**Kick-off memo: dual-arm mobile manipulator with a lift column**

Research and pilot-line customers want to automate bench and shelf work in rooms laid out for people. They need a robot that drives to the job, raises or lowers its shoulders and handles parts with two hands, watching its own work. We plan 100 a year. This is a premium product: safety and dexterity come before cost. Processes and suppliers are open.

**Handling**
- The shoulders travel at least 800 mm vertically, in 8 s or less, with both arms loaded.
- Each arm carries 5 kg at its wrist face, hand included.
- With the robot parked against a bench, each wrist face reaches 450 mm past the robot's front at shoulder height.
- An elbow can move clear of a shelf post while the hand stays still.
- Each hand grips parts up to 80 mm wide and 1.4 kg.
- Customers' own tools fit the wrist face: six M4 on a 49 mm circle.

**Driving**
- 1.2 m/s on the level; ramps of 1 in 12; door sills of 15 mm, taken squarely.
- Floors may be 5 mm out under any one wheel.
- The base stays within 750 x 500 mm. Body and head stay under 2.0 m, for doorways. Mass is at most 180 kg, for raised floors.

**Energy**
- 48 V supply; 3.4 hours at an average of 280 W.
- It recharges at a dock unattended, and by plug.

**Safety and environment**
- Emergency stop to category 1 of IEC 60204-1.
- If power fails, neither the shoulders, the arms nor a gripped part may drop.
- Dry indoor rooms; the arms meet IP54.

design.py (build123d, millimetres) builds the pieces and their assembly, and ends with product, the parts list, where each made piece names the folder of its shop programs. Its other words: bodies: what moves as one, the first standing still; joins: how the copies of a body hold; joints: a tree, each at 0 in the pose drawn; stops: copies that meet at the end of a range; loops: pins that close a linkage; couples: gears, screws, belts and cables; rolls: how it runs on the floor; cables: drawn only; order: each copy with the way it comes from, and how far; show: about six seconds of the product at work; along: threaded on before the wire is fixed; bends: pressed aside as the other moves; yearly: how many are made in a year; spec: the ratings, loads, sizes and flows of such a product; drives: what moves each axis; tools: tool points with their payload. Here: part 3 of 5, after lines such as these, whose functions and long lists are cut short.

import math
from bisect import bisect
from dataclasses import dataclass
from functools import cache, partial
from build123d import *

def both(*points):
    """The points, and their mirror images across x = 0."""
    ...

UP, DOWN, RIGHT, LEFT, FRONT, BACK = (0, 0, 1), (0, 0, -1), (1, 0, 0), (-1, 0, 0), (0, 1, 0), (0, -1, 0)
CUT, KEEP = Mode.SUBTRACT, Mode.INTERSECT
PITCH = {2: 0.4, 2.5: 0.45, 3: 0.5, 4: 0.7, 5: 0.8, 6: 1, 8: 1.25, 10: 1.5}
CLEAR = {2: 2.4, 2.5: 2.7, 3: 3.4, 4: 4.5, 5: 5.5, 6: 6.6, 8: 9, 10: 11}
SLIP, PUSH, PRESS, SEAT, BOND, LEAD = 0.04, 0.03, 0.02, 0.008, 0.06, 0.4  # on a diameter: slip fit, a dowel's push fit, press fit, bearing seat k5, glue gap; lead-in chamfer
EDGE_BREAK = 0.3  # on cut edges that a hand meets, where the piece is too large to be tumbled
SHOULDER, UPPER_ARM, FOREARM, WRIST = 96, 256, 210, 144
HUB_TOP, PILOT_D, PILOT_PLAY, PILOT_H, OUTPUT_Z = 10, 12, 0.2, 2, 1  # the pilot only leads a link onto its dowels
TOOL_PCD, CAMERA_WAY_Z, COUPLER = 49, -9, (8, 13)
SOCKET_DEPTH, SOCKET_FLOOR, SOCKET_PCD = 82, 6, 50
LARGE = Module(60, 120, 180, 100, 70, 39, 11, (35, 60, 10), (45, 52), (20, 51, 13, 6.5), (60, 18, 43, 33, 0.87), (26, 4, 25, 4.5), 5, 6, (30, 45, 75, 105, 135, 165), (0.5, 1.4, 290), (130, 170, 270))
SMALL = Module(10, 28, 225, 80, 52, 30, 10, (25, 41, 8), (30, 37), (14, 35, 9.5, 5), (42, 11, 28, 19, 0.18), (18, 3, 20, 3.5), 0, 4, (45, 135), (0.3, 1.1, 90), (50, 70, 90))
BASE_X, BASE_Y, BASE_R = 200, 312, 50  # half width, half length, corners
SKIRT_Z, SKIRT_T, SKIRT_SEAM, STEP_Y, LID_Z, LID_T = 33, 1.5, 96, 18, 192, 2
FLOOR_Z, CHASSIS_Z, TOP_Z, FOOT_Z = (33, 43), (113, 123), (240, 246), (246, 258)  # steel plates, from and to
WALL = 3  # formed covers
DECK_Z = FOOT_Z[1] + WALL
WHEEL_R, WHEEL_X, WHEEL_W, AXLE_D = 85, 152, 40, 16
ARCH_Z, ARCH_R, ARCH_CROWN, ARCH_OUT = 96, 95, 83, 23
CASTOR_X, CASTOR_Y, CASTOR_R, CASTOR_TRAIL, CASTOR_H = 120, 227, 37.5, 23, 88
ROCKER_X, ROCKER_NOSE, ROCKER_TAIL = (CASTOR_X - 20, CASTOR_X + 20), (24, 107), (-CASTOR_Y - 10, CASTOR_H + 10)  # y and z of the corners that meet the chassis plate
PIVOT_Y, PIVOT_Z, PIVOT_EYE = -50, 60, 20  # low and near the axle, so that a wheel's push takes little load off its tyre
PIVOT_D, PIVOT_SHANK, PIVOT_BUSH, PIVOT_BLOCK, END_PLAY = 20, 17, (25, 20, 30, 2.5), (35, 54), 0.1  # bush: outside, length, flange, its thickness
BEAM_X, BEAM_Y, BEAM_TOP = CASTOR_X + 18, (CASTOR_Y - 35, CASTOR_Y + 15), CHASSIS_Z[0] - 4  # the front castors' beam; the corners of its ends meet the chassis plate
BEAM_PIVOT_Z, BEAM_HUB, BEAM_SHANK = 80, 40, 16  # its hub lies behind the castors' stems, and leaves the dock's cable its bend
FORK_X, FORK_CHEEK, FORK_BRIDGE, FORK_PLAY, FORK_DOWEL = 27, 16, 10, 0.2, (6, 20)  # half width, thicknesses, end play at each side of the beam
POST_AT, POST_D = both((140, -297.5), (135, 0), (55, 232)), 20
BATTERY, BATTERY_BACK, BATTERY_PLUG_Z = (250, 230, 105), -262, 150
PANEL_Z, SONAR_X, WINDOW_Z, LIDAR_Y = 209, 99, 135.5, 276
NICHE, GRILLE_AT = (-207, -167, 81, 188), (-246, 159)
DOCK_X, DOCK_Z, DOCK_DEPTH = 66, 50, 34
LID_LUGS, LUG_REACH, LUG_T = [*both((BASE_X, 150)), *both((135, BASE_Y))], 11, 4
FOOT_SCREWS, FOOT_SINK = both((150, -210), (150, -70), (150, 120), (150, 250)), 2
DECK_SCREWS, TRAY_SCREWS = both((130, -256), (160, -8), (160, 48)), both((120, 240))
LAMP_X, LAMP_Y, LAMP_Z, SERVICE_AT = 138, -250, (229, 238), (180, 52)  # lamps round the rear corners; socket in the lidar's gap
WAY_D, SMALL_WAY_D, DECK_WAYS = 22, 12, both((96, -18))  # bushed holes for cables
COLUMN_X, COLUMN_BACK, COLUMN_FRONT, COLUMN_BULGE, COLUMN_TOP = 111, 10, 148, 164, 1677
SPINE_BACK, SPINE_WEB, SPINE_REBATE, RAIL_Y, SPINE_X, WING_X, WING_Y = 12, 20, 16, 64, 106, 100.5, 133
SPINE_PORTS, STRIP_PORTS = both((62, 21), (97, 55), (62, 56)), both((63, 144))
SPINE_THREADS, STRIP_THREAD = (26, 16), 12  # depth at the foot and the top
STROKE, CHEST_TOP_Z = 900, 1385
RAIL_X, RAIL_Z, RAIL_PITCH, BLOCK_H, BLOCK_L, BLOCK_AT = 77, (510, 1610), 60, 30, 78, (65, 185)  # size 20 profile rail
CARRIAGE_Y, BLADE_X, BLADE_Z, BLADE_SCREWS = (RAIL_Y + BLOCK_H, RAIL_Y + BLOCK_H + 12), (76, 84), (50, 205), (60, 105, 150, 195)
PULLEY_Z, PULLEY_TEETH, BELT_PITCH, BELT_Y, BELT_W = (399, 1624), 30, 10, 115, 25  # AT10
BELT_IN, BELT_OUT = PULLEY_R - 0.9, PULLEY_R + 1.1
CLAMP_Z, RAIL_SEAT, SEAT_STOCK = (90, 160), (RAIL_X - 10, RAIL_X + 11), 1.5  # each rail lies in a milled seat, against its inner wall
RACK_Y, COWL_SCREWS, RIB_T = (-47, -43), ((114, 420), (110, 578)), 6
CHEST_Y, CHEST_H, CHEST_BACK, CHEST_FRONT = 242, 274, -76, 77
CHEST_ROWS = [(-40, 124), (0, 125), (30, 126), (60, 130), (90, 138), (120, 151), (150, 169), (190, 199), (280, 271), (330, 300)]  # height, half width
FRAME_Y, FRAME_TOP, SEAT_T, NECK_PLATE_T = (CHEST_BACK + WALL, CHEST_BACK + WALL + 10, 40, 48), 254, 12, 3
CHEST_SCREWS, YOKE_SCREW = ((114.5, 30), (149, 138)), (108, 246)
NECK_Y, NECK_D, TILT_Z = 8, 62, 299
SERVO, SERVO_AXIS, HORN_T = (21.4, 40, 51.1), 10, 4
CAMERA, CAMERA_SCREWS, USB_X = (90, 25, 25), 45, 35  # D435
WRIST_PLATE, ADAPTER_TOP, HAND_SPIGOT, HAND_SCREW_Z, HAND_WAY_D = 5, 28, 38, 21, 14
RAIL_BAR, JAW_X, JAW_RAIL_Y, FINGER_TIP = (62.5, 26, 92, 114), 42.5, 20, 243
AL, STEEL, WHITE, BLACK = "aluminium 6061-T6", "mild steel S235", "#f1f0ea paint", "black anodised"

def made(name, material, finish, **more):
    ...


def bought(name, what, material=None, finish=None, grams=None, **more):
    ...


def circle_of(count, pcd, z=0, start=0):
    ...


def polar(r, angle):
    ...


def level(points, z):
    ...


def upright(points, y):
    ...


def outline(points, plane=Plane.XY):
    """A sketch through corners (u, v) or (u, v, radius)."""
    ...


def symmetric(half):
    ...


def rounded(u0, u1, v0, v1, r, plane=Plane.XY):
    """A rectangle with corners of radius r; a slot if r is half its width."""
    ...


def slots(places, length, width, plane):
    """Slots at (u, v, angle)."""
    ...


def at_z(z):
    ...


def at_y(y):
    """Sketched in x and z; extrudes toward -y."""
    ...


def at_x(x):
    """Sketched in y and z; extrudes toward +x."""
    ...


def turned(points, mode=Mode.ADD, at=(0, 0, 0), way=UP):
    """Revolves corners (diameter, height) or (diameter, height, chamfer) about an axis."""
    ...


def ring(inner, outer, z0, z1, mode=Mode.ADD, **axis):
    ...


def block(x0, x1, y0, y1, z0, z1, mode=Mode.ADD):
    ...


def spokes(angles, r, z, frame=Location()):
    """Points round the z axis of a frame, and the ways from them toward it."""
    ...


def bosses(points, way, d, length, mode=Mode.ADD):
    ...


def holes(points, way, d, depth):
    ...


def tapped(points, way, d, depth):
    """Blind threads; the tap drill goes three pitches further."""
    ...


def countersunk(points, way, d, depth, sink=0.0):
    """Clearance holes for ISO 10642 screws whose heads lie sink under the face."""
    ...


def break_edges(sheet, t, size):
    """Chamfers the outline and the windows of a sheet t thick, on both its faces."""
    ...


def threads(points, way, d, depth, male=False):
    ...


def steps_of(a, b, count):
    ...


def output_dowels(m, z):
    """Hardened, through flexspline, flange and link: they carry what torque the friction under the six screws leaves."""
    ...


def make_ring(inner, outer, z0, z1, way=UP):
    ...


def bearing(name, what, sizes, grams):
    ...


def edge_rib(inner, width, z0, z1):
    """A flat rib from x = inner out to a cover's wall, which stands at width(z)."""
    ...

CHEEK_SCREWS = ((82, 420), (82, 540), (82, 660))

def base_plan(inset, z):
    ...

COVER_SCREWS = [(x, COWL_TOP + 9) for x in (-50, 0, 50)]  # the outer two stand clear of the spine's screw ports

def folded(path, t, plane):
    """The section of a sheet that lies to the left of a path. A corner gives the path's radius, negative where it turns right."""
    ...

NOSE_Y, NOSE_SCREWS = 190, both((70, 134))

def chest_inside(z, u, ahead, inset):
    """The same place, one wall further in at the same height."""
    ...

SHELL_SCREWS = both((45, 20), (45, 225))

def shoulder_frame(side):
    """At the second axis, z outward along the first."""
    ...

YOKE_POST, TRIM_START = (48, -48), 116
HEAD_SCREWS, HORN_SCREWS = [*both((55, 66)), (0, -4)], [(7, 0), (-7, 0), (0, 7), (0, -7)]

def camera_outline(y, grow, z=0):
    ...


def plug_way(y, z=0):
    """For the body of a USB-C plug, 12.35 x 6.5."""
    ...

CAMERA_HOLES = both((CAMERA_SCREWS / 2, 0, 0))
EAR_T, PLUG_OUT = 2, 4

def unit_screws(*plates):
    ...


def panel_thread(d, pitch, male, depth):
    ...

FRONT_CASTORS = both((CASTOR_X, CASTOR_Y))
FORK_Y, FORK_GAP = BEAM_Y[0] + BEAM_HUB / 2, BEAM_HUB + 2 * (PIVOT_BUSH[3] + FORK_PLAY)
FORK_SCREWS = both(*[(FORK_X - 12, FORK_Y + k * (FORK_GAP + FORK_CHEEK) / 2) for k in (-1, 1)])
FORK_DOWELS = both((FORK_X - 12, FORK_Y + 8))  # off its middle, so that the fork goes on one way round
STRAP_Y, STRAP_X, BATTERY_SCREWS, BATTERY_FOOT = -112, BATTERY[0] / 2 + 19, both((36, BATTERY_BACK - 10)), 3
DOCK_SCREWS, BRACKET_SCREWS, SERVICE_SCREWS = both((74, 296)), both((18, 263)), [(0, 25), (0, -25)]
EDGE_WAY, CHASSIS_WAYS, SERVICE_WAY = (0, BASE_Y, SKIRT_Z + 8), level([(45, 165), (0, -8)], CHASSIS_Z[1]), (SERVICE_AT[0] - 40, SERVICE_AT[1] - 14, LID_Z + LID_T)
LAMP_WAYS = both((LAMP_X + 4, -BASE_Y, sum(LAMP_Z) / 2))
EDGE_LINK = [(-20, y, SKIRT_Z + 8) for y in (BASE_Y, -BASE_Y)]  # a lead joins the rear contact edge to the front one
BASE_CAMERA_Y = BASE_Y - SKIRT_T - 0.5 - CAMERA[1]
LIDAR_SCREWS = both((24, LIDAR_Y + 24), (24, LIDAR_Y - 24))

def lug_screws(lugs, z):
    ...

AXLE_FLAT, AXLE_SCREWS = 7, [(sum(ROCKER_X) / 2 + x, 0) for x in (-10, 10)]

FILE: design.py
def rocker_swing(corner):
    """The angle, nose up, at which this corner meets the chassis plate."""
    along, up = corner[0] - PIVOT_Y, corner[1] - PIVOT_Z
    reach = math.hypot(along, up)
    return math.copysign(math.degrees(math.asin((CHASSIS_Z[0] - PIVOT_Z) / reach) - math.asin(up / reach)), along)


@bought("Pivot bush", "flanged sintered bronze bush 20 x 25 x 20, flange 30 x 2.5", "sintered bronze", "bronze", 28)
def make_pivot_bush():
    outside, length, flange, t = PIVOT_BUSH
    with BuildPart() as bush:
        turned([(PIVOT_D, t, LEAD), (flange, t), (flange, 0), (outside + 2 * PRESS, 0), (outside + 2 * PRESS, t - length, LEAD), (PIVOT_D, t - length, LEAD)])
    return bush.part


bought("Pivot washer", "large washer 8.4 x 30 x 2", "steel", "zinc steel", 10)(partial(make_ring, 8.4, 30, 0, 2))

HUB_MOTOR = "hub servo motor 170 mm with polyurethane tyre, encoder and spring-applied brake of 10 N m, 48 V 250 W, 12 N m, 30 N m peak"
WHEEL_BRAKE = (96, WHEEL_X + 11, WHEEL_X + 24)  # diameter, from, to


@bought("Wheel axle", HUB_MOTOR, "steel and copper", "steel", 1700)
def make_wheel_axle():
    """The fixed axle with its stator; x is measured from the robot's middle."""
    (start, shoulder), (room, _, floor) = ROCKER_X, WHEEL_BRAKE
    with BuildPart() as axle:
        turned([(0, start), (AXLE_D - SLIP, start, 0.6), (AXLE_D - SLIP, shoulder), (24, shoulder), (24, floor), (room + 2, floor), (room + 2, WHEEL_X + 8), (122, WHEEL_X + 8), (122, WHEEL_X + 36),
                (24, WHEEL_X + 36), (24, WHEEL_X + 43), (0, WHEEL_X + 43)], way=RIGHT)
        block(0, shoulder, -10, 10, AXLE_FLAT, 10, CUT)
    return axle.part


# Coil, springs and pressure plate stand with the axle; the lining turns with the hub. Drawn released, as with the power on
bought("Wheel brake", HUB_MOTOR, "steel and copper", "zinc steel", 520)(partial(make_ring, 24, *WHEEL_BRAKE, RIGHT))
bought("Brake lining", HUB_MOTOR, "friction lining on steel", "dark grey plastic", 60)(partial(make_ring, 60, WHEEL_BRAKE[0], WHEEL_X + 7.9, WHEEL_BRAKE[1] - 0.2, RIGHT))


@bought("Wheel hub", HUB_MOTOR, "aluminium and magnets", "dark grey paint", 1300)
def make_wheel_hub():
    x = WHEEL_X
    with BuildPart() as hub:
        turned([(24.06, x), (140, x), (140, x + WHEEL_W), (100, x + 45), (0, x + 45), (0, x + 43.1), (24.06, x + 43.1), (24.06, x + 37), (123, x + 37), (123, x + 7.9), (24.06, x + 7.9)], way=RIGHT)
    return hub.part


@bought("Tyre", HUB_MOTOR, "polyurethane", "black rubber", 400)
def make_tyre():
    with BuildPart() as tyre:
        ring(140, 2 * WHEEL_R, WHEEL_X, WHEEL_X + WHEEL_W, way=RIGHT)
        fillet(tyre.edges().filter_by(GeomType.CIRCLE).group_by(SortBy.RADIUS)[-1], 6)
    return tyre.part


CASTOR = "low twin-wheel castor 75, polyurethane, stem M10 x 10, 88 high, 100 kg"


@bought("Castor stem", CASTOR, "steel", "zinc steel", 60, threads=threads([(0, 0, CASTOR_H)], UP, 10, 9.5, True))
def make_castor_stem():
    z = CASTOR_H
    with BuildPart() as stem:
        turned([(0, z + 9.5), (10, z + 9.5), (10, z - 4), (16, z - 4), (16, z - 7), (26, z - 7), (26, z - 9), (0, z - 9)])
        with BuildSketch(at_z(z - 4)):
            RegularPolygon(18, 6, major_radius=False)
        extrude(amount=4)
    return stem.part


@bought("Castor fork", CASTOR, "steel", "black paint", 240)
def make_castor_fork():
    z = CASTOR_H - 4.05
    with BuildPart() as fork:
        ring(0, 44, 77, z)
        extrude(outline([(20, 78), (-20, 78), (-CASTOR_TRAIL - 14, 26, 10), (-CASTOR_TRAIL + 10, 24, 10)], at_x(0)), 6, both=True)
        turned([(0, z), (16.06, z), (16.06, z - 2.9), (26.2, z - 2.9), (26.2, z - 5.2), (0, z - 5.2)], CUT)
        holes([(-6, -CASTOR_TRAIL, CASTOR_R)], RIGHT, 10.06, 12)
    return fork.part


@bought("Castor wheels", CASTOR, "polyurethane", "black rubber", 260)
def make_castor_wheels():
    half = [(0, 24), (46, 24), (50, 27), (2 * CASTOR_R, 27, 2.5), (2 * CASTOR_R, 7, 2.5), (20, 7), (20, 6.1), (10, 6.1)]
    with BuildPart() as wheels:
        turned([*half, *[(p[0], -p[1], *p[2:]) for p in half[::-1]]], at=(0, -CASTOR_TRAIL, CASTOR_R), way=RIGHT)
    return wheels.part


@made("Castor beam", STEEL, "blackened steel")
def make_castor_beam():
    """Swings across the base with both front castors. With the rockers' two pivots, its own is the third point that the frame stands on."""
    (back, front), crown, keel = BEAM_Y, BEAM_PIVOT_Z + PIVOT_EYE, BEAM_PIVOT_Z - PIVOT_EYE
    half = [(FORK_X + 8, crown, 20), (FORK_X + 33, BEAM_TOP, 20), (BEAM_X, BEAM_TOP), (BEAM_X, CASTOR_H), (CASTOR_X - 40, CASTOR_H, 20), (14, keel, 20)]
    with BuildPart() as beam:
        extrude(outline(symmetric(half), at_y(front)), front - back)
        block(-FORK_X - 4, FORK_X + 4, back + BEAM_HUB, front, keel, BEAM_TOP, CUT)  # for the fork's front cheek
        holes([(0, back, BEAM_PIVOT_Z)], FRONT, PIVOT_BUSH[0], BEAM_HUB)
        holes(level(FRONT_CASTORS, CASTOR_H), UP, 10, BEAM_TOP - CASTOR_H)
    return beam.part


def beam_swing():
    """The angle at which an end of the beam meets the chassis plate."""
    reach = math.hypot(BEAM_X, BEAM_TOP - BEAM_PIVOT_Z)
    return math.degrees(math.asin((CHASSIS_Z[0] - BEAM_PIVOT_Z) / reach) - math.asin((BEAM_TOP - BEAM_PIVOT_Z) / reach))


@made("Beam fork", AL, "aluminium")
def make_beam_fork():
    """Hangs under the chassis plate, and holds the beam's pin at both ends."""
    top, keel, half = CHASSIS_Z[0], BEAM_PIVOT_Z - PIVOT_EYE, FORK_GAP / 2 + FORK_CHEEK
    with BuildPart() as fork:
        block(-FORK_X, FORK_X, FORK_Y - half, FORK_Y + half, keel, top)
        block(-FORK_X, FORK_X, FORK_Y - FORK_GAP / 2, FORK_Y + FORK_GAP / 2, keel, top - FORK_BRIDGE, CUT)
        holes([(0, FORK_Y - half, BEAM_PIVOT_Z)], FRONT, BEAM_SHANK, FORK_CHEEK)
        holes([(0, FORK_Y + half, BEAM_PIVOT_Z)], BACK, PIVOT_D, FORK_CHEEK)
        tapped(level(FORK_SCREWS, top), DOWN, 8, 14)
        holes(level(FORK_DOWELS, top), DOWN, FORK_DOWEL[0] - PRESS, FORK_BRIDGE)
    return fork.part


@made("Beam pin", "alloy steel 42CrMo4", "bright steel")
def make_beam_pin():
    """Its shoulder at z = 0 is drawn against the fork's rear cheek; its journal slides into the front one, so the screw never pinches the beam."""
    journal, shank, end, tip = PIVOT_D - SLIP, BEAM_SHANK - SLIP / 2, 1 - FORK_CHEEK, FORK_GAP + FORK_CHEEK
    with BuildPart() as pin:
        turned([(0, end), (shank, end, 1), (shank, 0), (journal, 0, 0.5), (journal, tip, LEAD), (0, tip)])
        tapped([(0, 0, end)], UP, 8, 20)
    return pin.part


@bought("Battery", "LiFePO4 battery pack 48 V 20 Ah, with protection board, thermistor and 60 A fuse", "steel case", "#20407a paint", 11000)
def make_battery():
    """Lies behind the axle, against the arms' reach. With the rear skirt off and two screws out, it slides back from under its strap."""
    z = CHASSIS_Z[1]
    with BuildPart() as battery:
        extrude(rounded(-BATTERY[0] / 2, BATTERY[0] / 2, BATTERY_BACK, BATTERY_BACK + BATTERY[1], 6, at_z(z)), BATTERY[2])
        block(-48, 48, BATTERY_BACK - 18, BATTERY_BACK, z, z + BATTERY_FOOT)
        holes(level(BATTERY_SCREWS, z), UP, CLEAR[5], BATTERY_FOOT)
        block(70, 105, BATTERY_BACK - 16, BATTERY_BACK, BATTERY_PLUG_Z - 18, BATTERY_PLUG_Z + 18)  # plugs for load and charge
    return battery.part


STRAP_T, STRAP_W = 2, 25
STRAP_PATH = symmetric([(STRAP_X + 9, CHASSIS_Z[1] + STRAP_T), (BATTERY[0] / 2 + 5, CHASSIS_Z[1] + STRAP_T, -2), (BATTERY[0] / 2 + 5, CHASSIS_Z[1] + BATTERY[2] + 0.5 + STRAP_T, 4)])


@made("Battery strap", "steel DC01", "zinc steel")
def make_battery_strap():
    with BuildPart() as strap:
        extrude(folded(STRAP_PATH, STRAP_T, at_y(STRAP_W / 2)), STRAP_W)
        holes(both((STRAP_X, 0, CHASSIS_Z[1])), UP, CLEAR[4], STRAP_T)
    return strap.part


REAR_PATH = symmetric([(BASE_X, SKIRT_SEAM - 0.3), (BASE_X, -BASE_Y, BASE_R)])[::-1]
FRONT_PATH = symmetric([(BASE_X, SKIRT_SEAM), (BASE_X, BASE_Y, BASE_R)])


def arch_outline(r, x, foot=SKIRT_Z):
    with BuildSketch(at_x(x)) as arch:
        with BuildLine():
            ThreePointArc((r, ARCH_Z), (0, ARCH_Z + r), (-r, ARCH_Z))
            Polyline((-r, ARCH_Z), (-r, foot), (r, foot), (r, ARCH_Z))
        make_face()
    return arch.sketch


@made("Rear skirt", "steel DC01", "#dcdcd6 paint")
def make_rear_skirt(edge=EDGE_BREAK):
    grille = [(GRILLE_AT[0] + polar(r, a)[0], GRILLE_AT[1] + polar(r, a)[1], a + 90) for r, step in ((15, 45), (8, 90)) for a in range(0, 360, step)]
    with BuildPart() as skirt:
        extrude(folded(REAR_PATH, SKIRT_T, at_z(SKIRT_Z)), TOP_Z[0] - 0.5 - SKIRT_Z)
        block(-250, 250, STEP_Y, 200, LID_Z, 300, CUT)
        extrude(arch_outline(ARCH_R - 12, 0), 250, both=True, mode=CUT)
        holes([(0, -BASE_Y, PANEL_Z)], FRONT, 22.3, SKIRT_T)  # 22 mm panel hole
        extrude(slots(both((SONAR_X, PANEL_Z, 0)), 30, 14, at_y(-300)), 20, mode=CUT)
        extrude(rounded(*NICHE, 2, at_x(190)), 20, mode=CUT)
        extrude(slots(grille, 8, 3, at_x(190)), 20, mode=CUT)
        holes([(BASE_X, *GRILLE_AT)], LEFT, 5, SKIRT_T)
        holes(LAMP_WAYS, FRONT, 5, SKIRT_T)
        holes(EDGE_LINK[1:], FRONT, 10, SKIRT_T)
        break_edges(skirt, SKIRT_T, edge)
    return skirt.part

@made("Front skirt", "steel DC01", "#dcdcd6 paint")
def make_front_skirt(edge=EDGE_BREAK):
    with BuildPart() as skirt:
        extrude(folded(FRONT_PATH, SKIRT_T, at_z(SKIRT_Z)), LID_Z - SKIRT_Z)
        extrude(camera_outline(BASE_Y, -1, WINDOW_Z), SKIRT_T, mode=CUT)
        extrude(rounded(-DOCK_X, DOCK_X, DOCK_Z, CHASSIS_Z[0] - 3, 2, at_y(BASE_Y)), SKIRT_T, mode=CUT)
        holes([EDGE_WAY, EDGE_LINK[0]], BACK, 10, SKIRT_T)
        break_edges(skirt, SKIRT_T, edge)
    return skirt.part


LID_PATH = [(STEP_Y - 4, TOP_Z[0] - 0.5), (STEP_Y - 4, LID_Z, 4), (BASE_Y, LID_Z)]


@made("Base lid", "steel DC01", "#dcdcd6 paint")
def make_base_lid(edge=EDGE_BREAK):
    with BuildPart() as lid:
        extrude(folded(LID_PATH, LID_T, at_x(-BASE_X)), 2 * BASE_X)
        extrude(base_plan(0, LID_Z), 60, mode=KEEP)
        for side in (1, -1):
            block(side * (BASE_X - 2), side * BASE_X, 0, STEP_Y + 2, LID_Z, 300, CUT)
        holes(level(POST_AT[4:], LID_Z), UP, POST_D + 1, LID_T)
        holes(lug_screws(LID_LUGS, LID_Z), UP, CLEAR[4], LID_T)
        holes(level(LIDAR_SCREWS, LID_Z), UP, CLEAR[3], LID_T)
        holes([(0, LIDAR_Y, LID_Z)], UP, WAY_D, LID_T)
        holes([SERVICE_WAY], DOWN, SMALL_WAY_D, LID_T)
        holes([(SERVICE_AT[0] + x, SERVICE_AT[1] + y, LID_Z) for x, y in SERVICE_SCREWS], UP, CLEAR[3], LID_T)
        break_edges(lid, LID_T, edge)
    return lid.part


def make_lug(hole):
    with BuildPart() as lug:
        extrude(outline([(0, -12), (LUG_REACH + 8, -12, 4), (LUG_REACH + 8, 12, 4), (0, 12)]), LUG_T)
        holes([(LUG_REACH, 0, 0)], UP, hole, LUG_T)
    return lug.part


made("Skirt lug", STEEL, "#dcdcd6 paint")(partial(make_lug, CLEAR[4]))
made("Lid lug", STEEL, "#dcdcd6 paint")(partial(make_lug, 4))


@made("Wheel arch", "PA12", "#dcdcd6 paint")
def make_wheel_arch():
    with BuildPart() as arch:
        loft([arch_outline(ARCH_R, BASE_X), arch_outline(ARCH_CROWN, BASE_X + ARCH_OUT)])
        fillet(arch.edges().group_by(Axis.X)[-1].filter_by(lambda e: e.center().Z > SKIRT_Z + 1), 3)
        loft([arch_outline(ARCH_R - 3.4, BASE_X + 2, 0), arch_outline(ARCH_CROWN - 1.4, BASE_X + ARCH_OUT - 2, 0)], mode=CUT)
        extrude(arch_outline(ARCH_R - 12, BASE_X, 0), 2, mode=CUT)
    return arch.part


NICHE_X, NICHE_Y, SWITCH_Z, CHARGE_Z = BASE_X - 22, (NICHE[0] + NICHE[1]) / 2, 156, 110


@made("Switch niche", "PA12", "#dcdcd6 paint")
def make_switch_niche():
    y0, y1, z0, z1 = NICHE
    wall = BASE_X - SKIRT_T
    with BuildPart() as niche:
        extrude(rounded(y0 - 7, y1 + 7, z0 - 7, z1 + 7, 4, at_x(wall)), -2)
        loft([rounded(y0 - 2, y1 + 2, z0 - 2, z1 + 2, 4, at_x(wall)), rounded(y0 + 4, y1 - 4, z0 + 8, z1 - 8, 4, at_x(NICHE_X - 2))])
        loft([rounded(y0, y1, z0, z1, 2, at_x(wall)), rounded(y0 + 6, y1 - 6, z0 + 10, z1 - 10, 2, at_x(NICHE_X))], mode=CUT)
        block(NICHE_X - 2, NICHE_X, NICHE_Y - 11, NICHE_Y + 11, SWITCH_Z - 15, SWITCH_Z + 15, CUT)  # 22 x 30 rocker cut-out
        holes([(NICHE_X, NICHE_Y, CHARGE_Z)], LEFT, 19.3, 2)
    return niche.part


@bought("Main switch", "snap-in rocker circuit breaker 22 x 30, 60 V DC 50 A", "PA6", "black plastic", 30)
def make_main_switch():
    with BuildPart() as switch:
        block(-22, 0, -10.95, 10.95, -14.95, 14.95)
        block(0, 2, -12.5, 12.5, -16.5, 16.5)
        extrude(outline([(-2.1, -15.5), (-2.1, 15.5), (-9, 14.9), (-9, -14.9)], at_y(0)), 4, both=True)  # its spring barbs
        extrude(outline([(2, -12), (7, -12), (3.5, 0), (3, 12), (2, 12)], at_y(0)), 9, both=True)
    return switch.part


@bought("Charging socket", "circular panel socket M19, two poles, 60 V 15 A", "brass", "nickel", 25, threads=panel_thread(19, 1, True, 12))
def make_charging_socket():
    with BuildPart() as socket:
        turned([(0, -18), (14, -18), (14, -12), (19, -12), (19, 0), (23, 0), (23, 2), (19, 2), (19, 7), (16, 7), (16, -3), (0, -3)])
        bosses(both((3.5, 0, -3)), UP, 2.5, 8)
    return socket.part


@bought("Speaker", "speaker 36 mm, 4 ohm 3 W", "steel and paper", "black plastic", 25)
def make_speaker():
    with BuildPart() as speaker:
        turned([(0, -4), (31, -0.5), (31, 0), (36, 0), (36, -3), (24, -9), (24, -16), (0, -16)])
    return speaker.part


@bought("Sonar", "ultrasonic range sensor 30 x 14, 5 V", "ABS", "black plastic", 15)
def make_sonar():
    with BuildPart() as sonar:
        extrude(slots([(0, 0, 0)], 33, 17, Plane.XY), 1.5)
        extrude(slots([(0, 0, 0)], 29.8, 13.8, Plane.XY), -14)
        holes(both((8, 0, 1.5)), DOWN, 11, 0.6)
    return sonar.part


@bought("Lidar", "2D lidar 270 degrees, 25 m, Ethernet, 12 V", "PC", "#301a1a plastic", 150)
def make_lidar():
    with BuildPart() as lidar:
        extrude(rounded(-29, 29, -29, 29, 4), 3)
        turned([(0, 3), (56, 3), (49, 43, 2), (0, 43)])
        holes([(x, y - LIDAR_Y, 0) for x, y in LIDAR_SCREWS], UP, CLEAR[3], 3)
    return lidar.part


@made("Dock funnel", "PA12", "black plastic")
def make_dock_funnel():
    mouth, top = DOCK_Y + DOCK_DEPTH, CHASSIS_Z[0]
    with BuildPart() as funnel:
        loft([rounded(-DOCK_X - 2.5, DOCK_X + 2.5, DOCK_Z - 2.5, top - 0.5, 3, at_y(mouth)), rounded(-41, 41, DOCK_Z + 7, top - 10, 3, at_y(DOCK_Y - 3))])
        for x, y in DOCK_SCREWS:
            block(x * 0.6, x * 1.1, y - 6, mouth, top - 5, top)
        loft([rounded(-DOCK_X, DOCK_X, DOCK_Z, top - 3, 2, at_y(mouth)), rounded(-39, 39, DOCK_Z + 10, top - 13, 2, at_y(DOCK_Y))], mode=CUT)
        holes(level(DOCK_SCREWS, top), DOWN, CLEAR[4], 5)
        holes([(0, DOCK_Y, DOCK_MIDDLE)], BACK, 12, 3)
        holes(both((28, DOCK_Y, DOCK_MIDDLE)), BACK, CLEAR[3], 3)
    return funnel.part


DOCK_Y, DOCK_MIDDLE = BASE_Y - SKIRT_T - 0.3 - DOCK_DEPTH, (DOCK_Z + CHASSIS_Z[0] - 3) / 2


@bought("Dock contacts", "charging contact block, two poles, 60 V 20 A", "copper alloy in PBT", "brass", 70, threads=threads(both((28, 0, 0)), FRONT, 3, 6))
def make_dock_contacts():
    with BuildPart() as contacts:
        block(-34, 34, 0, 7, -17, 17)
        with Locations((0, 8, 9), (0, 8, -9)):
            Box(46, 4, 10)
        holes(both((28, 0, 0)), FRONT, 3, 6)
    return contacts.part


@bought("Contact edge", "self-adhesive safety edge 16 x 12 with switch strip, cut to 500", "rubber EPDM", "black rubber", 110)
def make_contact_edge():
    with BuildPart() as edge:
        extrude(base_plan(-12, SKIRT_Z), 16)
        fillet(edge.edges().filter_by(Plane.XY), 6)
        extrude(base_plan(0, SKIRT_Z), 16, mode=CUT)
        block(-300, 300, -400, 248, 0, 100, CUT)
    return edge.part


def make_corner_lamp(side):
    with BuildPart() as lamp:
        extrude(base_plan(-1.2, LAMP_Z[0]), LAMP_Z[1] - LAMP_Z[0])
        extrude(base_plan(0, LAMP_Z[0]), LAMP_Z[1] - LAMP_Z[0], mode=CUT)
        block(side * LAMP_X, side * 300, -400, LAMP_Y, *LAMP_Z, KEEP)
    return lamp.part


for hand, sign in (("Right", 1), ("Left", -1)):
    bought(f"{hand} corner lamp", "self-adhesive flexible light strip 9 x 1.2, cut to 103, 12 V 0.5 W", "silicone", "#b9b9b2 plastic", 2)(partial(make_corner_lamp, sign))


@bought("Service socket", "surface box with one RJ45 socket", "ABS", "black plastic", 25)
def make_service_socket():
    with BuildPart() as box:
        extrude(rounded(-18, 18, -20, 20, 3), 28)
        extrude(rounded(-6, 6, -30, 30, 3), EAR_T)
        block(4, 18, -8, 8, 8, 21, CUT)
        holes(level(SERVICE_SCREWS, 0), UP, CLEAR[3], EAR_T)
    return box.part


BRACKET_T, BRACKET_PATH = 2, [(255, CHASSIS_Z[1]), (BASE_CAMERA_Y, CHASSIS_Z[1], 4), (BASE_CAMERA_Y, WINDOW_Z + 10)]


@made("Camera bracket", "steel DC01", "zinc steel")
def make_camera_bracket():
    with BuildPart() as bracket:
        extrude(folded(BRACKET_PATH, BRACKET_T, at_x(-28)), 56)
        holes(level(BRACKET_SCREWS, CHASSIS_Z[1]), UP, CLEAR[4], BRACKET_T)
        holes([(x, BASE_CAMERA_Y, WINDOW_Z) for x, _, _ in CAMERA_HOLES], BACK, CLEAR[3], BRACKET_T)
    return bracket.part


# ---------------------------------------------------------------- Column and lift

RAIL_HOLES = range(RAIL_Z[0] + 10, RAIL_Z[1], RAIL_PITCH)
BUFFER_D, BUFFER_L = 20, 21
BUFFER_Z = (CHEST_TOP_Z - STROKE + BLOCK_AT[0] - BLOCK_L / 2 - BUFFER_D / 2, CHEST_TOP_Z + BLOCK_AT[1] + BLOCK_L / 2 + BUFFER_D / 2)
SENSOR_X, SENSOR_Y, SENSOR_GAP, SENSOR_LEAD = -40, 56, 2.5, 38  # their faces stand well behind the carriage's cables; they see its flag so far before each end, where the lift is homed and slowed
FLAG_T, FLAG_Z = 12, (40, 90)
FLAG_SCREWS = [(SENSOR_X, z) for z in (FLAG_Z[0] + 10, FLAG_Z[1] - 10)]
SENSOR_Z = (CHEST_TOP_Z - STROKE + FLAG_Z[0] + SENSOR_LEAD, CHEST_TOP_Z + FLAG_Z[1] - SENSOR_LEAD)
GUIDE_X, GUIDE_Z = 26, 194  # two more clamps at the carriage's top edge hold the cables behind it, clear of the idler
RACK_POSTS = both((46, 277), (46, 382), (12, 588))
SPINE_WAYS, RACK_WAYS = [(34, 640), (-34, 640)], both((96, 380))
LOOP_X, LOOP_Z, LOOP_WAYS, LOOP_SCREW_X = -6, (985, 52), (-10.5, -3.5, 3.5, 10.5), 18  # the hanging loop's clamps, on the spine and on the carriage
SOCKET_SCREWS, IDLER_SCREWS = circle_of(4, SOCKET_PCD, 0, 45), circle_of(4, 64, 0, 45)
TENSION, IDLER_FOOT, IDLER_FOOT_D = 9, 8.5, 90  # the belt goes over the pulleys' flanges with the idler 8.2 down
JACK, JACK_Y, JACK_Z = (44, 14, 12), -63, 5.5  # the block under the idler, and the height of its screw
JACK_SCREWS = both((14, JACK_Y, 0))
PULLEY_FRAMES = [Plane((0, SPINE_WEB, z), LEFT, FRONT).location for z in PULLEY_Z]
LIFT_MOUTH = SOCKET_DEPTH + SOCKET_FLOOR


@made("Foot plate", STEEL, "black paint")
def make_foot_plate():
    """Under the deck: carries the column, and spreads its tipping moment over the base's top."""
    z, t = FOOT_Z[0], FOOT_Z[1] - FOOT_Z[0]
    with BuildPart() as plate:
        extrude(rounded(-182, 182, -280, 280, 40, at_z(z)), t)
        holes(level(DECK_WAYS, z), UP, WAY_D, t)
        countersunk(level(FOOT_SCREWS, FOOT_Z[1]), DOWN, 6, t, FOOT_SINK)
        countersunk(level(SPINE_PORTS, z), UP, 8, t)
        holes(level(DECK_SCREWS + TRAY_SCREWS, z), UP, 4, t)
        holes(level(NOSE_SCREWS, z), UP, 5, t)
    return plate.part


def spine_section(z):
    half = [(70, SPINE_BACK), (70, SPINE_REBATE), (95, SPINE_REBATE), (SPINE_X, 35), (SPINE_X, WING_Y, 2), (WING_X, WING_Y, 2), (WING_X, RAIL_Y + SEAT_STOCK), (54, RAIL_Y + SEAT_STOCK, 2), (54, SPINE_WEB, 3)]
    void = [(70, 22, 2), (92, 22, 2), (100, 36, 2), (100, 47, 2), (89, 47, 2), (89, 55, 2), (70, 55, 2), (70, 48, 2), (60, 48, 2), (60, 29, 2), (70, 29, 2)]
    with BuildSketch(at_z(z)) as section:
        add(outline(symmetric(half)))
        for side in (1, -1):
            add(outline([(side * x, y, r) for x, y, r in void]), mode=CUT)
        with Locations(*SPINE_PORTS):
            Circle((8 - PITCH[8]) / 2, mode=CUT)
    return section.sketch


@made("Spine", "aluminium 6063-T6", BLACK)
def make_spine():
    web = SPINE_WEB - SPINE_BACK
    with BuildPart() as spine:
        extrude(spine_section(FOOT_Z[1]), COLUMN_TOP - FOOT_Z[1])
        for side in (1, -1):
            block(side * RAIL_SEAT[0], side * RAIL_SEAT[1], RAIL_Y, RAIL_Y + SEAT_STOCK, FOOT_Z[1], COLUMN_TOP, CUT)
        holes(level(SPINE_PORTS, FOOT_Z[1]), UP, 8, SPINE_THREADS[0])
        holes(level(SPINE_PORTS[:4], COLUMN_TOP), DOWN, 8, SPINE_THREADS[1])
        holes(both(*[(RAIL_X, RAIL_Y, z) for z in RAIL_HOLES]), BACK, 5, 10)
        holes(both(*[(RAIL_X, RAIL_Y, z) for z in BUFFER_Z]), BACK, 8, 10)
        holes([(f * Pos(p)).position for f, screws in zip(PULLEY_FRAMES, (SOCKET_SCREWS, IDLER_SCREWS)) for p in screws], BACK, 6, web)
        holes([(PULLEY_FRAMES[1] * Pos(p)).position for p in JACK_SCREWS], BACK, 5, web)
        holes(upright(RACK_POSTS + COVER_SCREWS, SPINE_BACK), FRONT, 4, web + 1)
        holes(upright(both(*CHEEK_SCREWS), SPINE_REBATE), FRONT, 4, 7)
        holes([(SENSOR_X, SPINE_BACK, z + dz) for z in SENSOR_Z for dz in (-14, 14)], FRONT, 3, web)
        holes(upright([*SPINE_WAYS, (0, PULLEY_Z[1])], SPINE_BACK), FRONT, WAY_D, web)
        holes([(LOOP_X + x, SPINE_BACK, LOOP_Z[0]) for x in (-LOOP_SCREW_X, LOOP_SCREW_X)], FRONT, 3, web)
    return spine.part


RAIL = "profile rail and carriages 20, standard, 1098 long, 17.8 kN"
BLOCK_SCREWS = [(x, BLOCK_H, z) for x in (-16, 16) for z in (-18, 18)]


def rail_section(grow, z):
    return outline(symmetric([(10 + grow, 0), (10 + grow, 6 + grow), (7.3 + grow, 9), (7.3 + grow, 11), (10 + grow, 14 - grow), (10 + grow, 17.5 + grow)]), at_z(z))


@bought("Rail", RAIL, "bearing steel", "ground steel", 2430)
def make_rail():
    with BuildPart() as rail:
        extrude(rail_section(0, RAIL_Z[0] + 1), RAIL_Z[1] - RAIL_Z[0] - 2)
        holes([(0, 0, z) for z in RAIL_HOLES], FRONT, 6, 9)
        holes([(0, 9, z) for z in RAIL_HOLES], FRONT, 9.5, 9)
    return rail.part


@bought("Rail block", RAIL, "bearing steel", "ground steel", 300, threads=threads(BLOCK_SCREWS, BACK, 5, 6))
def make_rail_block():
    with BuildPart() as runner:
        block(-22, 22, 4.6, BLOCK_H, -25.25, 25.25)
        block(-21, 21, 4.6, BLOCK_H - 1, -BLOCK_L / 2, BLOCK_L / 2)
        extrude(rail_section(0.04, 0), BLOCK_L, both=True, mode=CUT)
        holes(BLOCK_SCREWS, BACK, 5, 6)
    return runner.part


@bought("Buffer", "stop sleeve 20 x 21, polyurethane bonded on a steel tube 14 x 8.4", "steel and polyurethane", "black rubber", 20)
def make_buffer():
    with BuildPart() as buffer:
        ring(8.4, BUFFER_D, 0, BUFFER_L)
    return buffer.part


@bought("Limit sensor", "inductive proximity sensor on a foot, 24 V, NC, factor 1, 8 mm range on aluminium", "PBT", "#d87a00 plastic", 35)
def make_limit_sensor():
    with BuildPart() as sensor:
        block(-8, 8, 0, 3, -19, 19)
        bosses([(0, 3, 0)], FRONT, 12, SENSOR_Y - SPINE_WEB - 3)
        holes([(0, 0, -14), (0, 0, 14)], FRONT, CLEAR[3], 3)
    return sensor.part


@made("Sensor flag", AL, "aluminium")
def make_sensor_flag():
    """Reaches back from the carriage to the limit sensors."""
    with BuildPart() as flag:
        block(SENSOR_X - FLAG_T / 2, SENSOR_X + FLAG_T / 2, SENSOR_Y + SENSOR_GAP, CARRIAGE_Y[0], *FLAG_Z)
        tapped(upright(FLAG_SCREWS, CARRIAGE_Y[0]), BACK, 4, 10)
    return flag.part


@bought("Loop clamp", "cable clamp block for four 6 mm cables", "PA6", "black plastic", 6)
def make_loop_clamp():
    with BuildPart() as clamp:
        block(-22, 22, 0, 12, -6, 6)
        holes([(x, 6, 6) for x in LOOP_WAYS], DOWN, 6, 12)
        holes(both((LOOP_SCREW_X, 0, 0)), FRONT, CLEAR[3], 12)
    return clamp.part


def make_grommet(d, length):
    with BuildPart() as grommet:
        turned([(d - 3, 1.5, 0.6), (d + 4, 1.5), (d + 4, 0), (d + 0.1, 0), (d + 0.1, -length, 0.6), (d - 3, -length)])
    return grommet.part


bought("Grommet", "push-in cable grommet for a 22 mm hole", "rubber EPDM", "black rubber", 1.4)(partial(make_grommet, WAY_D, 8.9))
bought("Hand grommet", "push-in cable grommet for a 14 mm hole", "rubber EPDM", "black rubber", 0.9)(partial(make_grommet, HAND_WAY_D, 12))
bought("Small grommet", "push-in cable grommet for a 12 mm hole", "rubber EPDM", "black rubber", 0.5)(partial(make_grommet, SMALL_WAY_D, 4))
CLAMP_X = (BELT_OUT, BELT_OUT + 8)
CLAMP_SCREWS = [(y, z) for y in (BELT_Y - 3.5, BELT_Y + BELT_W + 3.5) for z in (CLAMP_Z[0] + 20, CLAMP_Z[1] - 20)]
ANCHOR_SCREWS = [(sum(CLAMP_X) / 2, z) for z in (CLAMP_Z[0] + 8, sum(CLAMP_Z) / 2, CLAMP_Z[1] - 8)]
BLADE_HOLES = both(*[(sum(BLADE_X) / 2, z) for z in BLADE_SCREWS])
CARRIAGE_CLAMPS = [(LOOP_X, LOOP_Z[1]), *both((GUIDE_X, GUIDE_Z))]
RUNNER_SINK = 1.2
RUNNER_HOLES = both(*[(RAIL_X + x, at + z) for at in BLOCK_AT for x, _, z in BLOCK_SCREWS])


@made("Carriage plate", AL, BLACK)
def make_carriage_plate():
    back, front = CARRIAGE_Y
    with BuildPart() as plate:
        extrude(rounded(-99.5, 99.5, 38, 212, 4, at_y(front)), front - back)
        extrude(rounded(-30, 30, 70, 180, 12, at_y(front)), front - back, mode=CUT)
        holes(upright(RUNNER_HOLES, back), FRONT, CLEAR[5], front - back)
        holes(upright(RUNNER_HOLES, front), BACK, 10, RUNNER_SINK)
        holes([(x + side * LOOP_SCREW_X, back, z) for x, z in CARRIAGE_CLAMPS for side in (1, -1)], FRONT, 3, front - back)
        countersunk(upright(FLAG_SCREWS, front), BACK, 4, front - back, 0.2)
        countersunk(upright(BLADE_HOLES + ANCHOR_SCREWS, back), FRONT, 4, front - back, 0.2)
    return plate.part


@made("Blade", AL, BLACK)
def make_blade():
    """Reaches through a slot of the column, from the carriage to the chest."""
    back, front, t = CARRIAGE_Y[1], CHEST_Y + FRAME_Y[0], BLADE_X[1] - BLADE_X[0]
    with BuildPart() as blade:
        block(-t / 2, t / 2, back, front, *BLADE_Z)
        tapped([(0, back, z) for z in BLADE_SCREWS], FRONT, 4, 10)
        tapped([(0, front, z) for z in BLADE_SCREWS], BACK, 4, 12)
    return blade.part


@made("Belt anchor", AL, BLACK)
def make_belt_anchor():
    with BuildPart() as anchor:
        block(*CLAMP_X, CARRIAGE_Y[1], BELT_Y + BELT_W + 8, *CLAMP_Z)
        tapped(upright(ANCHOR_SCREWS, CARRIAGE_Y[1]), FRONT, 4, 10)
        holes([(CLAMP_X[0], y, z) for y, z in CLAMP_SCREWS], RIGHT, 4, 8)
    return anchor.part


BELT_TOOTH = 2.5


@bought("Belt clamp", "toothed clamp plate for AT10 belt, 25 wide", AL, "aluminium", 40)
def make_belt_clamp():
    with BuildPart() as clamp:
        block(BELT_IN - 7, BELT_IN, BELT_Y - 8, BELT_Y + BELT_W + 8, *CLAMP_Z)
        holes([(BELT_IN, y, z) for y, z in CLAMP_SCREWS], LEFT, CLEAR[4], 7)
    return clamp.part


@bought("Belt", "endless timing belt AT10, 25 wide, high-load polyurethane with steel cords, 2750 long, 275 teeth, 2750 N at the teeth, 4200 N working tension", "TPU", "black rubber", 440)
def make_belt():
    with BuildPart() as belt:
        for r, mode in ((BELT_OUT, Mode.ADD), (BELT_IN, CUT)):
            extrude(rounded(-r, r, PULLEY_Z[0] - r, PULLEY_Z[1] + r, r, at_y(BELT_Y)), -BELT_W, mode=mode)
    return belt.part


GROOVE_FLOOR, GROOVE_FLANK = 5, 25  # AT10


def pulley_grooves(z0, z1):
    mouth = GROOVE_FLOOR / 2 + BELT_TOOTH * math.tan(math.radians(GROOVE_FLANK))
    with BuildSketch(at_z(z0)) as grooves:
        with PolarLocations(BELT_IN, PULLEY_TEETH):
            Polygon((0, -mouth), (0, mouth), (-BELT_TOOTH, GROOVE_FLOOR / 2), (-BELT_TOOTH, -GROOVE_FLOOR / 2), align=None)
    extrude(grooves.sketch, z1 - z0, mode=CUT)


@bought("Drive pulley", "timing pulley AT10, 30 teeth, 25 mm belt, flanged, with web for six M4 and three dowels on 26", AL, "aluminium", 330)
def make_drive_pulley():
    low = BELT_Y - SPINE_WEB - LIFT_MOUTH - 1
    high, d, floor = low + BELT_W + 2, 2 * BELT_IN, OUTPUT_Z + LARGE.output[3]
    with BuildPart() as pulley:
        turned([(PILOT_D, OUTPUT_Z), (80, OUTPUT_Z), (80, low - 1.5), (99, low - 1.5), (99, low), (d, low), (d, high), (99, high), (99, high + 1.5), (68, high + 1.5), (68, floor), (PILOT_D, floor)])
        pulley_grooves(low, high)
        holes(circle_of(6, LARGE.output[0]), UP, CLEAR[4], floor)
        holes(output_dowels(LARGE, 0), UP, LARGE.dowel[0] + SLIP, floor)
    return pulley.part


IDLER_BEARING, IDLER_Z = (25, 47, 12), BELT_Y - SPINE_WEB - 2.5


@bought("Idler pulley", "idler timing pulley AT10, 30 teeth, 25 mm belt, flanged, four holes in its web, bored for two 6005 bearings", AL, "aluminium", 410)
def make_idler_pulley():
    d, bore, w, high = 2 * BELT_IN, IDLER_BEARING[1] - PRESS, IDLER_BEARING[2], BELT_W + 5
    with BuildPart() as pulley:
        turned([(bore, 0), (99, 0), (99, 1.5), (d, 1.5), (d, high - 1.5), (99, high - 1.5), (99, high), (bore, high), (bore, high - w), (bore - 4, high - w), (bore - 4, w), (bore, w)])
        pulley_grooves(1.5, high - 1.5)
        holes(IDLER_SCREWS, UP, 11, high)  # the driver reaches the axle's screws through these
    return pulley.part


bearing("Idler bearing", "ball bearing 6005-2RS, 25 x 47 x 12", IDLER_BEARING, 80)


def idler_slots():
    """The axle slides along these to tension the belt."""
    return slots([(x, y, 90) for x, y, _ in IDLER_SCREWS], CLEAR[6] + 2 * TENSION, CLEAR[6], Plane.XY)


@made("Idler axle", "aluminium 7075-T6", "aluminium")
def make_idler_axle():
    d, end = IDLER_BEARING[0] + SEAT, IDLER_Z + BELT_W + 5
    with BuildPart() as axle:
        turned([(10, 0), (IDLER_FOOT_D, 0, LEAD), (IDLER_FOOT_D, IDLER_FOOT, LEAD), (31, IDLER_FOOT), (31, IDLER_Z), (d, IDLER_Z), (d, end, 0.6), (0, end), (0, 30), (10, 30)])
        tapped([(0, 0, end)], DOWN, 8, 16)
        extrude(idler_slots(), IDLER_FOOT, mode=CUT)
        holes([(0, -16, 22)], FRONT, 8.5, 16)  # the rear camera's cable
    return axle.part


@made("Jack block", AL, "aluminium")
def make_jack_block():
    """Its screw lifts the idler's axle until each run of the belt pulls with 600 N, and stays under it."""
    wide, deep, high = JACK
    with BuildPart() as jack:
        block(-wide / 2, wide / 2, JACK_Y - deep / 2, JACK_Y + deep / 2, 0, high)
        holes(JACK_SCREWS, UP, CLEAR[5], high)
        holes([(0, JACK_Y - deep / 2, JACK_Z)], FRONT, 6, deep)
    return jack.part


bought("Idler washer", "large washer 8.4 x 30 x 2", "steel", "zinc steel", 10)(partial(make_ring, 8.4, 30, 0, 2))


@made("Rack plate", STEEL, "zinc steel")
def make_rack_plate():
    back, front = RACK_Y
    with BuildPart() as plate:
        extrude(outline(symmetric([(112, DECK_Z + 2, 5), (121, 400, 20), (121, 440, 20), (116.5, 598, 5)]), at_y(front)), front - back)
        countersunk(upright(RACK_POSTS, back), FRONT, 4, 5)
        holes(upright(both(*COWL_SCREWS), back), FRONT, 4, 5)
        holes([(x, back, z) for x, _, z in unit_screws("rack back", "rack front")], FRONT, 3, 5)
        holes(upright(RACK_WAYS, back), FRONT, WAY_D, 5)
    return plate.part


RACK_GAP = SPINE_BACK - RACK_Y[1]


@bought("Rack post", "hexagon standoff M4 x 55, male and female", "steel", "zinc steel", 20, threads=threads([(0, 0, 0)], DOWN, 4, 7, True) + threads([(0, 0, RACK_GAP)], DOWN, 4, 10))
def make_rack_post():
    with BuildPart() as post:
        with BuildSketch():
            RegularPolygon(4, 6, major_radius=False)
        extrude(amount=RACK_GAP)
        bosses([(0, 0, 0)], DOWN, 4, 7)
        holes([(0, 0, RACK_GAP)], DOWN, 4, 10)
    return post.part


# ---------------------------------------------------------------- Chest frame and neck

SEAT_AT = SHOULDER + LIFT_MOUTH
SEAT_SCREWS = (-32, -12, 8)  # along the seat, outward and down
SEAT_HOLES = both(*[((p := (shoulder_frame(1) * Pos(x, 0, -SEAT_AT - SEAT_T / 2)).position).X, p.Z) for x in SEAT_SCREWS])
BACK_MIDDLE, FRONT_MIDDLE = sum(FRAME_Y[:2]) / 2, sum(FRAME_Y[2:]) / 2
NECK_SCREWS, FLOOR_SCREWS = both((28, BACK_MIDDLE), (28, FRONT_MIDDLE)), [(x, BACK_MIDDLE) for x in (-60, 0, 60)]
SERVO_SCREWS = both((7.5, -14), (7.5, -26))
CHEST_FLOOR_T = 6

@made("Chest plate", AL, "aluminium")
def make_chest_plate():
    back, front = FRAME_Y[:2]
    with BuildPart() as plate:
        extrude(outline(symmetric([(72, 0), (87, 50, 10), (87, 105, 20), (112, 150, 8), (88, 196, 8), (62, 212, 12), (56, FRAME_TOP)]), at_y(front)), front - back)
        extrude(rounded(-45, 45, 128, 205, 15, at_y(front)), front - back, mode=CUT)
        holes(upright(BLADE_HOLES, back), FRONT, CLEAR[4], front - back)
        holes(upright(BLADE_HOLES, front), BACK, 8, 4.5)
        countersunk(upright(SEAT_HOLES, back), FRONT, 5, front - back, 0.2)
        holes(upright(SHELL_SCREWS, front) + unit_screws("chest back"), BACK, 3, front - back)
        tapped(level(NECK_SCREWS[:2], FRAME_TOP), DOWN, 4, 9)
        tapped(level(FLOOR_SCREWS, 0), UP, 4, 9)
    return plate.part


@made("Shoulder seat", AL, "aluminium")
def make_shoulder_seat():
    back, front = FRAME_Y[1:3]
    with BuildPart() as seat:
        extrude(outline([(-40, back), (16, back), (40, -25, 10), (40, front), (-40, front)]), -SEAT_T)
        holes(SOCKET_SCREWS, DOWN, 6, SEAT_T)
        holes([(0, 0, 0)], DOWN, 24, SEAT_T)
        tapped([(x, back, -SEAT_T / 2) for x in SEAT_SCREWS], FRONT, 5, 12)
        tapped([(x, front, -SEAT_T / 2) for x in SEAT_SCREWS], BACK, 5, 10)
    return seat.part


@made("Chest tie", AL, "aluminium")
def make_chest_tie():
    back, front = FRAME_Y[2:]
    with BuildPart() as tie:
        extrude(outline(symmetric([(120, 144, 6), (40, FRAME_TOP)]), at_y(front)), front - back)
        extrude(outline(symmetric([(68, 165, 8), (24, 230, 8)]), at_y(front)), front - back, mode=CUT)
        countersunk(upright(SEAT_HOLES, front), BACK, 5, front - back)
        tapped(level(NECK_SCREWS[2:], FRAME_TOP), DOWN, 4, 9)
    return tie.part


@made("Neck plate", "aluminium 5052-H32", "aluminium")
def make_neck_plate():
    with BuildPart() as plate:
        extrude(outline(symmetric([(56, FRAME_Y[0] + 0.5, 4), (56, -30, 10), (36, FRAME_Y[3] + 2, 4)]), at_z(FRAME_TOP)), NECK_PLATE_T)
        extrude(slots([(0, -36, 0)], 50, 14, at_z(FRAME_TOP)), NECK_PLATE_T, mode=CUT)
        holes([(0, NECK_Y, FRAME_TOP)], UP, 22, NECK_PLATE_T)
        holes(level(NECK_SCREWS, FRAME_TOP), UP, CLEAR[4], NECK_PLATE_T)
        holes([(x, y + NECK_Y, FRAME_TOP) for x, y in SERVO_SCREWS], UP, CLEAR[2], NECK_PLATE_T)
        holes(level(both(YOKE_POST), FRAME_TOP), UP, 3, NECK_PLATE_T)
    return plate.part


@made("Chest floor", "ABS", "black plastic")
def make_chest_floor():
    half = CHEST_ROWS[1][1] + 1
    with BuildPart() as floor:
        with BuildSketch():
            with BuildLine():
                front = [chest_inside(0, u, True, -1) for u in steps_of(0, 1.9, 12)]
                back = [chest_inside(0, u, False, -0.5) for u in steps_of(1.9, 1, 6)]
                side = Spline([*front, (half, 0, 0), *back], tangents=[RIGHT, LEFT])
                Line(side @ 1, (0, back[-1].Y))
                mirror(about=Plane.YZ)
            make_face()
        extrude(amount=CHEST_FLOOR_T, dir=DOWN)
        holes(level(FLOOR_SCREWS, 0), DOWN, CLEAR[4], CHEST_FLOOR_T)
        holes(unit_screws("chest floor"), DOWN, 3, CHEST_FLOOR_T)
    return floor.part


def make_chest_rib(ahead):
    """Cemented into a shell along the seam; the two shells are screwed together through these."""
    def wall(z):
        flank = [chest_inside(z, u, ahead, WALL) for u in steps_of(1.85, 2, 60)]
        return min(flank, key=lambda p: abs(abs(p.Y) - RIB_T)).X - 0.03

    with BuildPart() as rib:
        extrude(edge_rib(lambda z: 101 + (z - 15) * 0.3, wall, 15, 148), RIB_T)
        holes(level(CHEST_SCREWS, 0), UP, 2.3 if ahead else CLEAR[3], RIB_T)
    return rib.part


made("Front rib", "ABS", "white plastic")(partial(make_chest_rib, True))
made("Back rib", "ABS", "white plastic")(partial(make_chest_rib, False))
BUS_SERVO = "serial bus servo 40 x 51.1 x 21.4, 12 V, 2 N m, 240 degrees, with two horns"
SERVO_HALF = SERVO[2] / 2 - HORN_T
END_FACES = ((1, DOWN), (-1, UP))


@bought("Servo case", BUS_SERVO, "aluminium and PA6", "#3a1c20 paint", 56, threads=[t for side, way in END_FACES for t in threads(level(SERVO_SCREWS, side * SERVO_HALF), way, 2, 6)])
def make_servo_case():
    with BuildPart() as case:
        extrude(rounded(-SERVO[0] / 2, SERVO[0] / 2, SERVO_AXIS - SERVO[1], SERVO_AXIS, 2), SERVO_HALF, both=True)
        holes([(0, 0, SERVO_HALF)], DOWN, 6.06, SERVO[2])
        for side, way in END_FACES:
            holes(level(SERVO_SCREWS, side * SERVO_HALF), way, 2, 6)
    return case.part


@bought("Servo horn", BUS_SERVO, "aluminium", "aluminium", 8, threads=[t for side, way in END_FACES for t in threads(level(HORN_SCREWS, side * SERVO[2] / 2), way, 2, 3.9)])
def make_servo_horn():
    end, neck = SERVO[2] / 2, SERVO_HALF + 0.1
    with BuildPart() as horn:
        turned([(0, -end), (19, -end), (19, -neck), (6, -neck), (6, neck), (19, neck), (19, end), (0, end)])
        holes(level(HORN_SCREWS, end), DOWN, 2, SERVO[2])
    return horn.part


PAN_HORN_Z = FRAME_TOP + HORN_T


@made("Servo cradle", "PA12", WHITE)
def make_servo_cradle():
    """Turns on the pan servo's horn and holds the tilt servo upright; its collar closes the chest."""
    bed = TILT_Z + SERVO_AXIS - SERVO[1]
    with BuildPart() as cradle:
        turned([(0, PAN_HORN_Z), (21, PAN_HORN_Z), (21, PAN_HORN_Z + 2), (NECK_D, PAN_HORN_Z + 5), (NECK_D, CHEST_H + 6, 2), (0, CHEST_H + 6)])
        block(-SERVO_HALF, SERVO_HALF + 0.3, -SERVO[0] / 2 - 0.2, SERVO[0] / 2 + 0.2, bed, 300, CUT)
        holes(level(HORN_SCREWS, PAN_HORN_Z), UP, CLEAR[2], 3)
        holes(level(HORN_SCREWS, PAN_HORN_Z + 3), UP, 4.4, 20)
        side = [(-SERVO_HALF, x, TILT_Z + y) for x, y in SERVO_SCREWS[2:]]
        holes(side, LEFT, CLEAR[2], 3)
        holes([(x - 3, y, z) for x, y, z in side], LEFT, 4.4, 10)
        extrude(slots([(0, -21, 0)], 24, 14, at_z(PAN_HORN_Z)), 30, mode=CUT)  # cable way
    return cradle.part


# ---------------------------------------------------------------- Hands

TOOL_SCREWS = circle_of(6, TOOL_PCD)
HAND_ANGLES = (30, 150, 210, 330)
CAMERA_FEET, CAMERA_VENTS = both((11, 40)), [(x, y, 0) for x in range(-30, 31, 5) for y in (8, 13, 18)]
WRIST_CAMERA = Pos(0, 66, -6) * Rot(105, 0, 0)  # looks at the middle of the fingers


@made("Wrist plate", "aluminium 5052-H32", BLACK)
def make_wrist_plate():
    with BuildPart() as plate:
        ring(0, 2 * SMALL.skin, 0, WRIST_PLATE)
        extrude(rounded(-18, 18, 0, 46, 5), WRIST_PLATE)
        holes([(0, 0, 0)], UP, 20.3, WRIST_PLATE)
        holes(TOOL_SCREWS, UP, CLEAR[4], WRIST_PLATE)
        holes(level(CAMERA_FEET, 0), UP, 3, WRIST_PLATE)
    return plate.part


@made("Camera housing", "PA12", WHITE)
def make_camera_housing():
    with BuildPart() as housing:
        block(-18, 18, 33, 62, -5, 0)
        with BuildPart(mode=Mode.PRIVATE) as case:
            extrude(rounded(-49, 49, -15.5, 15.5, 10, at_y(-6)), -CAMERA[1] - 6)
            fillet(case.edges().group_by(Axis.Y)[0], 4)
            with BuildSketch(at_y(0)):  # the seam round its back
                RectangleRounded(100, 33, 10)
                RectangleRounded(96.6, 29.6, 9.3, mode=CUT)
            extrude(amount=1, mode=CUT)
        add(WRIST_CAMERA * case.part)
        with BuildPart(mode=Mode.PRIVATE) as room:
            extrude(camera_outline(0, 0.3), -40)
            bosses(CAMERA_HOLES, BACK, CLEAR[3], 3)
            bosses([(x, -3, 0) for x, _, _ in CAMERA_HOLES], BACK, 6.2, 20)
            extrude(plug_way(0), 20)
            bosses(CAMERA_VENTS, DOWN, 2, 20)
        add(WRIST_CAMERA * room.part, mode=CUT)
        holes(level(CAMERA_FEET, 0), DOWN, CLEAR[3], 5)
    return housing.part


@made("Hand adapter", AL, "aluminium")
def make_hand_adapter():
    with BuildPart() as adapter:
        turned([(HAND_WAY_D, -3), (20 - SLIP, -3, LEAD), (20 - SLIP, WRIST_PLATE), (59, WRIST_PLATE, LEAD), (59, ADAPTER_TOP, 1), (HAND_SPIGOT, ADAPTER_TOP, LEAD), (HAND_SPIGOT, 9), (HAND_WAY_D, 9)])
        holes(TOOL_SCREWS, UP, CLEAR[4], ADAPTER_TOP)
        holes(level(TOOL_SCREWS, 13), UP, 7.5, ADAPTER_TOP)
        countersunk(*spokes(HAND_ANGLES, 59 / 2, HAND_SCREW_Z), 3, 12, 0.6)
    return adapter.part


HAND_BORE, HAND_NECK, YOKE_Z = 29, 15, 76
BAR_SCREWS, GEAR_SCREWS = circle_of(4, 40, 0, 45), both((10, 0))
MINI_RAIL_HOLES, MINI_BLOCK_SCREWS = (-22.5, -2.5, 17.5, 37.5, 57.5), [(x, y) for x in (-8, 8) for y in (-7.5, 7.5)]
RACK_SCREWS, PINION_R, GEAR_FACE = [(33, 7), (39, 7)], 5, RAIL_BAR[3] - 7
RACK_X, RACK_H = (-6, 50), 4.6  # with the hand open; from the pitch line to its back
JAW_STOP, JAW_STOP_H = (4, 24), 6  # a dowel behind each rack ends the opening, with the blocks still on their rails; how far it stands out
JAW_STOP_AT = (RACK_X[1] + JAW_STOP[0] / 2, PINION_R + RACK_H / 2)
JAW_Z, SCREW_FACE, HAND_MOTOR_Z = RAIL_BAR[3] + 10, 78, {"right": 37, "left": 24}


def paired(points):
    """The points, and the same turned half round."""
    return [(side * p[0], side * p[1], *p[2:]) for side in (1, -1) for p in points]


@made("Hand tube", AL, BLACK)
def make_hand_tube():
    with BuildPart() as tube:
        turned([(HAND_BORE, HAND_NECK), (HAND_SPIGOT - SLIP, HAND_NECK, LEAD), (HAND_SPIGOT - SLIP, ADAPTER_TOP), (49, ADAPTER_TOP), (49, YOKE_Z), (HAND_BORE, YOKE_Z, LEAD)])
        holes(*spokes(HAND_ANGLES, HAND_SPIGOT / 2, HAND_SCREW_Z), 3, 6)
        tapped(level(BAR_SCREWS, YOKE_Z), DOWN, 3, 8)
    return tube.part


@made("Hand yoke", AL, BLACK)
def make_hand_yoke():
    half, deep, top, _ = RAIL_BAR
    with BuildPart() as yoke:
        extrude(outline(symmetric([(25, YOKE_Z), (32, top - 7, 12), (half - 3, top - 3), (half - 3, top)]), at_y(0)), deep - 1, both=True)
        holes([(0, 0, YOKE_Z)], UP, HAND_BORE, 20)
        holes(level(BAR_SCREWS, YOKE_Z), UP, CLEAR[3], 20)
    return yoke.part


@made("Rail bar", AL, "aluminium")
def make_rail_bar():
    half, deep, low, high = RAIL_BAR
    with BuildPart() as bar:
        extrude(rounded(-half, half, -deep, deep, 4, at_z(low)), high - low)
        for side in (1, -1):
            extrude(rounded(side * 22, side * (JAW_STOP_AT[0] - 6), -15, 15, 7, at_z(low)), high - low - 3, mode=CUT)
        holes([(0, 0, low)], UP, HAND_BORE, GEAR_FACE - low)
        holes([(0, 0, low)], UP, 13, high - low)
        holes(level(BAR_SCREWS + GEAR_SCREWS, low), UP, CLEAR[3], high - low)
        holes(level(GEAR_SCREWS, high), DOWN, 6.2, 3.5)
        holes(level(BAR_SCREWS, high), DOWN, 6.2, 4)
        tapped(paired([(x, JAW_RAIL_Y, high) for x in MINI_RAIL_HOLES]), DOWN, 3, 7)
        holes(paired([(*JAW_STOP_AT, low)]), UP, JAW_STOP[0] - PRESS, high - low)
    return bar.part


GEAR_MOTOR = "planetary servo gear motor 28 mm with spring-applied brake, encoder and CAN driver, 24 V, 0.6 N m, 100 rpm"
SCREW_MOTOR = "servo gear motor 28 mm with lead screw M5 x 0.8, encoder and CAN driver, 24 V, 0.35 N m, 1000 rpm"


def make_hand_motor(length):
    with BuildPart() as motor:
        turned([(0, -length), (28, -length), (28, 0), (5.06, 0), (5.06, -10), (8.2, -10), (8.2, -13.2), (0, -13.2)])
        holes(level(GEAR_SCREWS, 0), DOWN, 3, 6)
    return motor.part


def make_hand_shaft(length, flat=0):
    with BuildPart() as shaft:
        turned([(0, -13.1), (8, -13.1), (8, -10.1), (5, -10.1), (5, length, LEAD), (0, length)])
        if flat:
            block(2, 3, -3, 3, length - flat, length, CUT)
    return shaft.part


bought("Gear motor", GEAR_MOTOR, "steel", "steel", 170, threads=threads(level(GEAR_SCREWS, 0), DOWN, 3, 6))(partial(make_hand_motor, GEAR_FACE - HAND_MOTOR_Z["right"]))
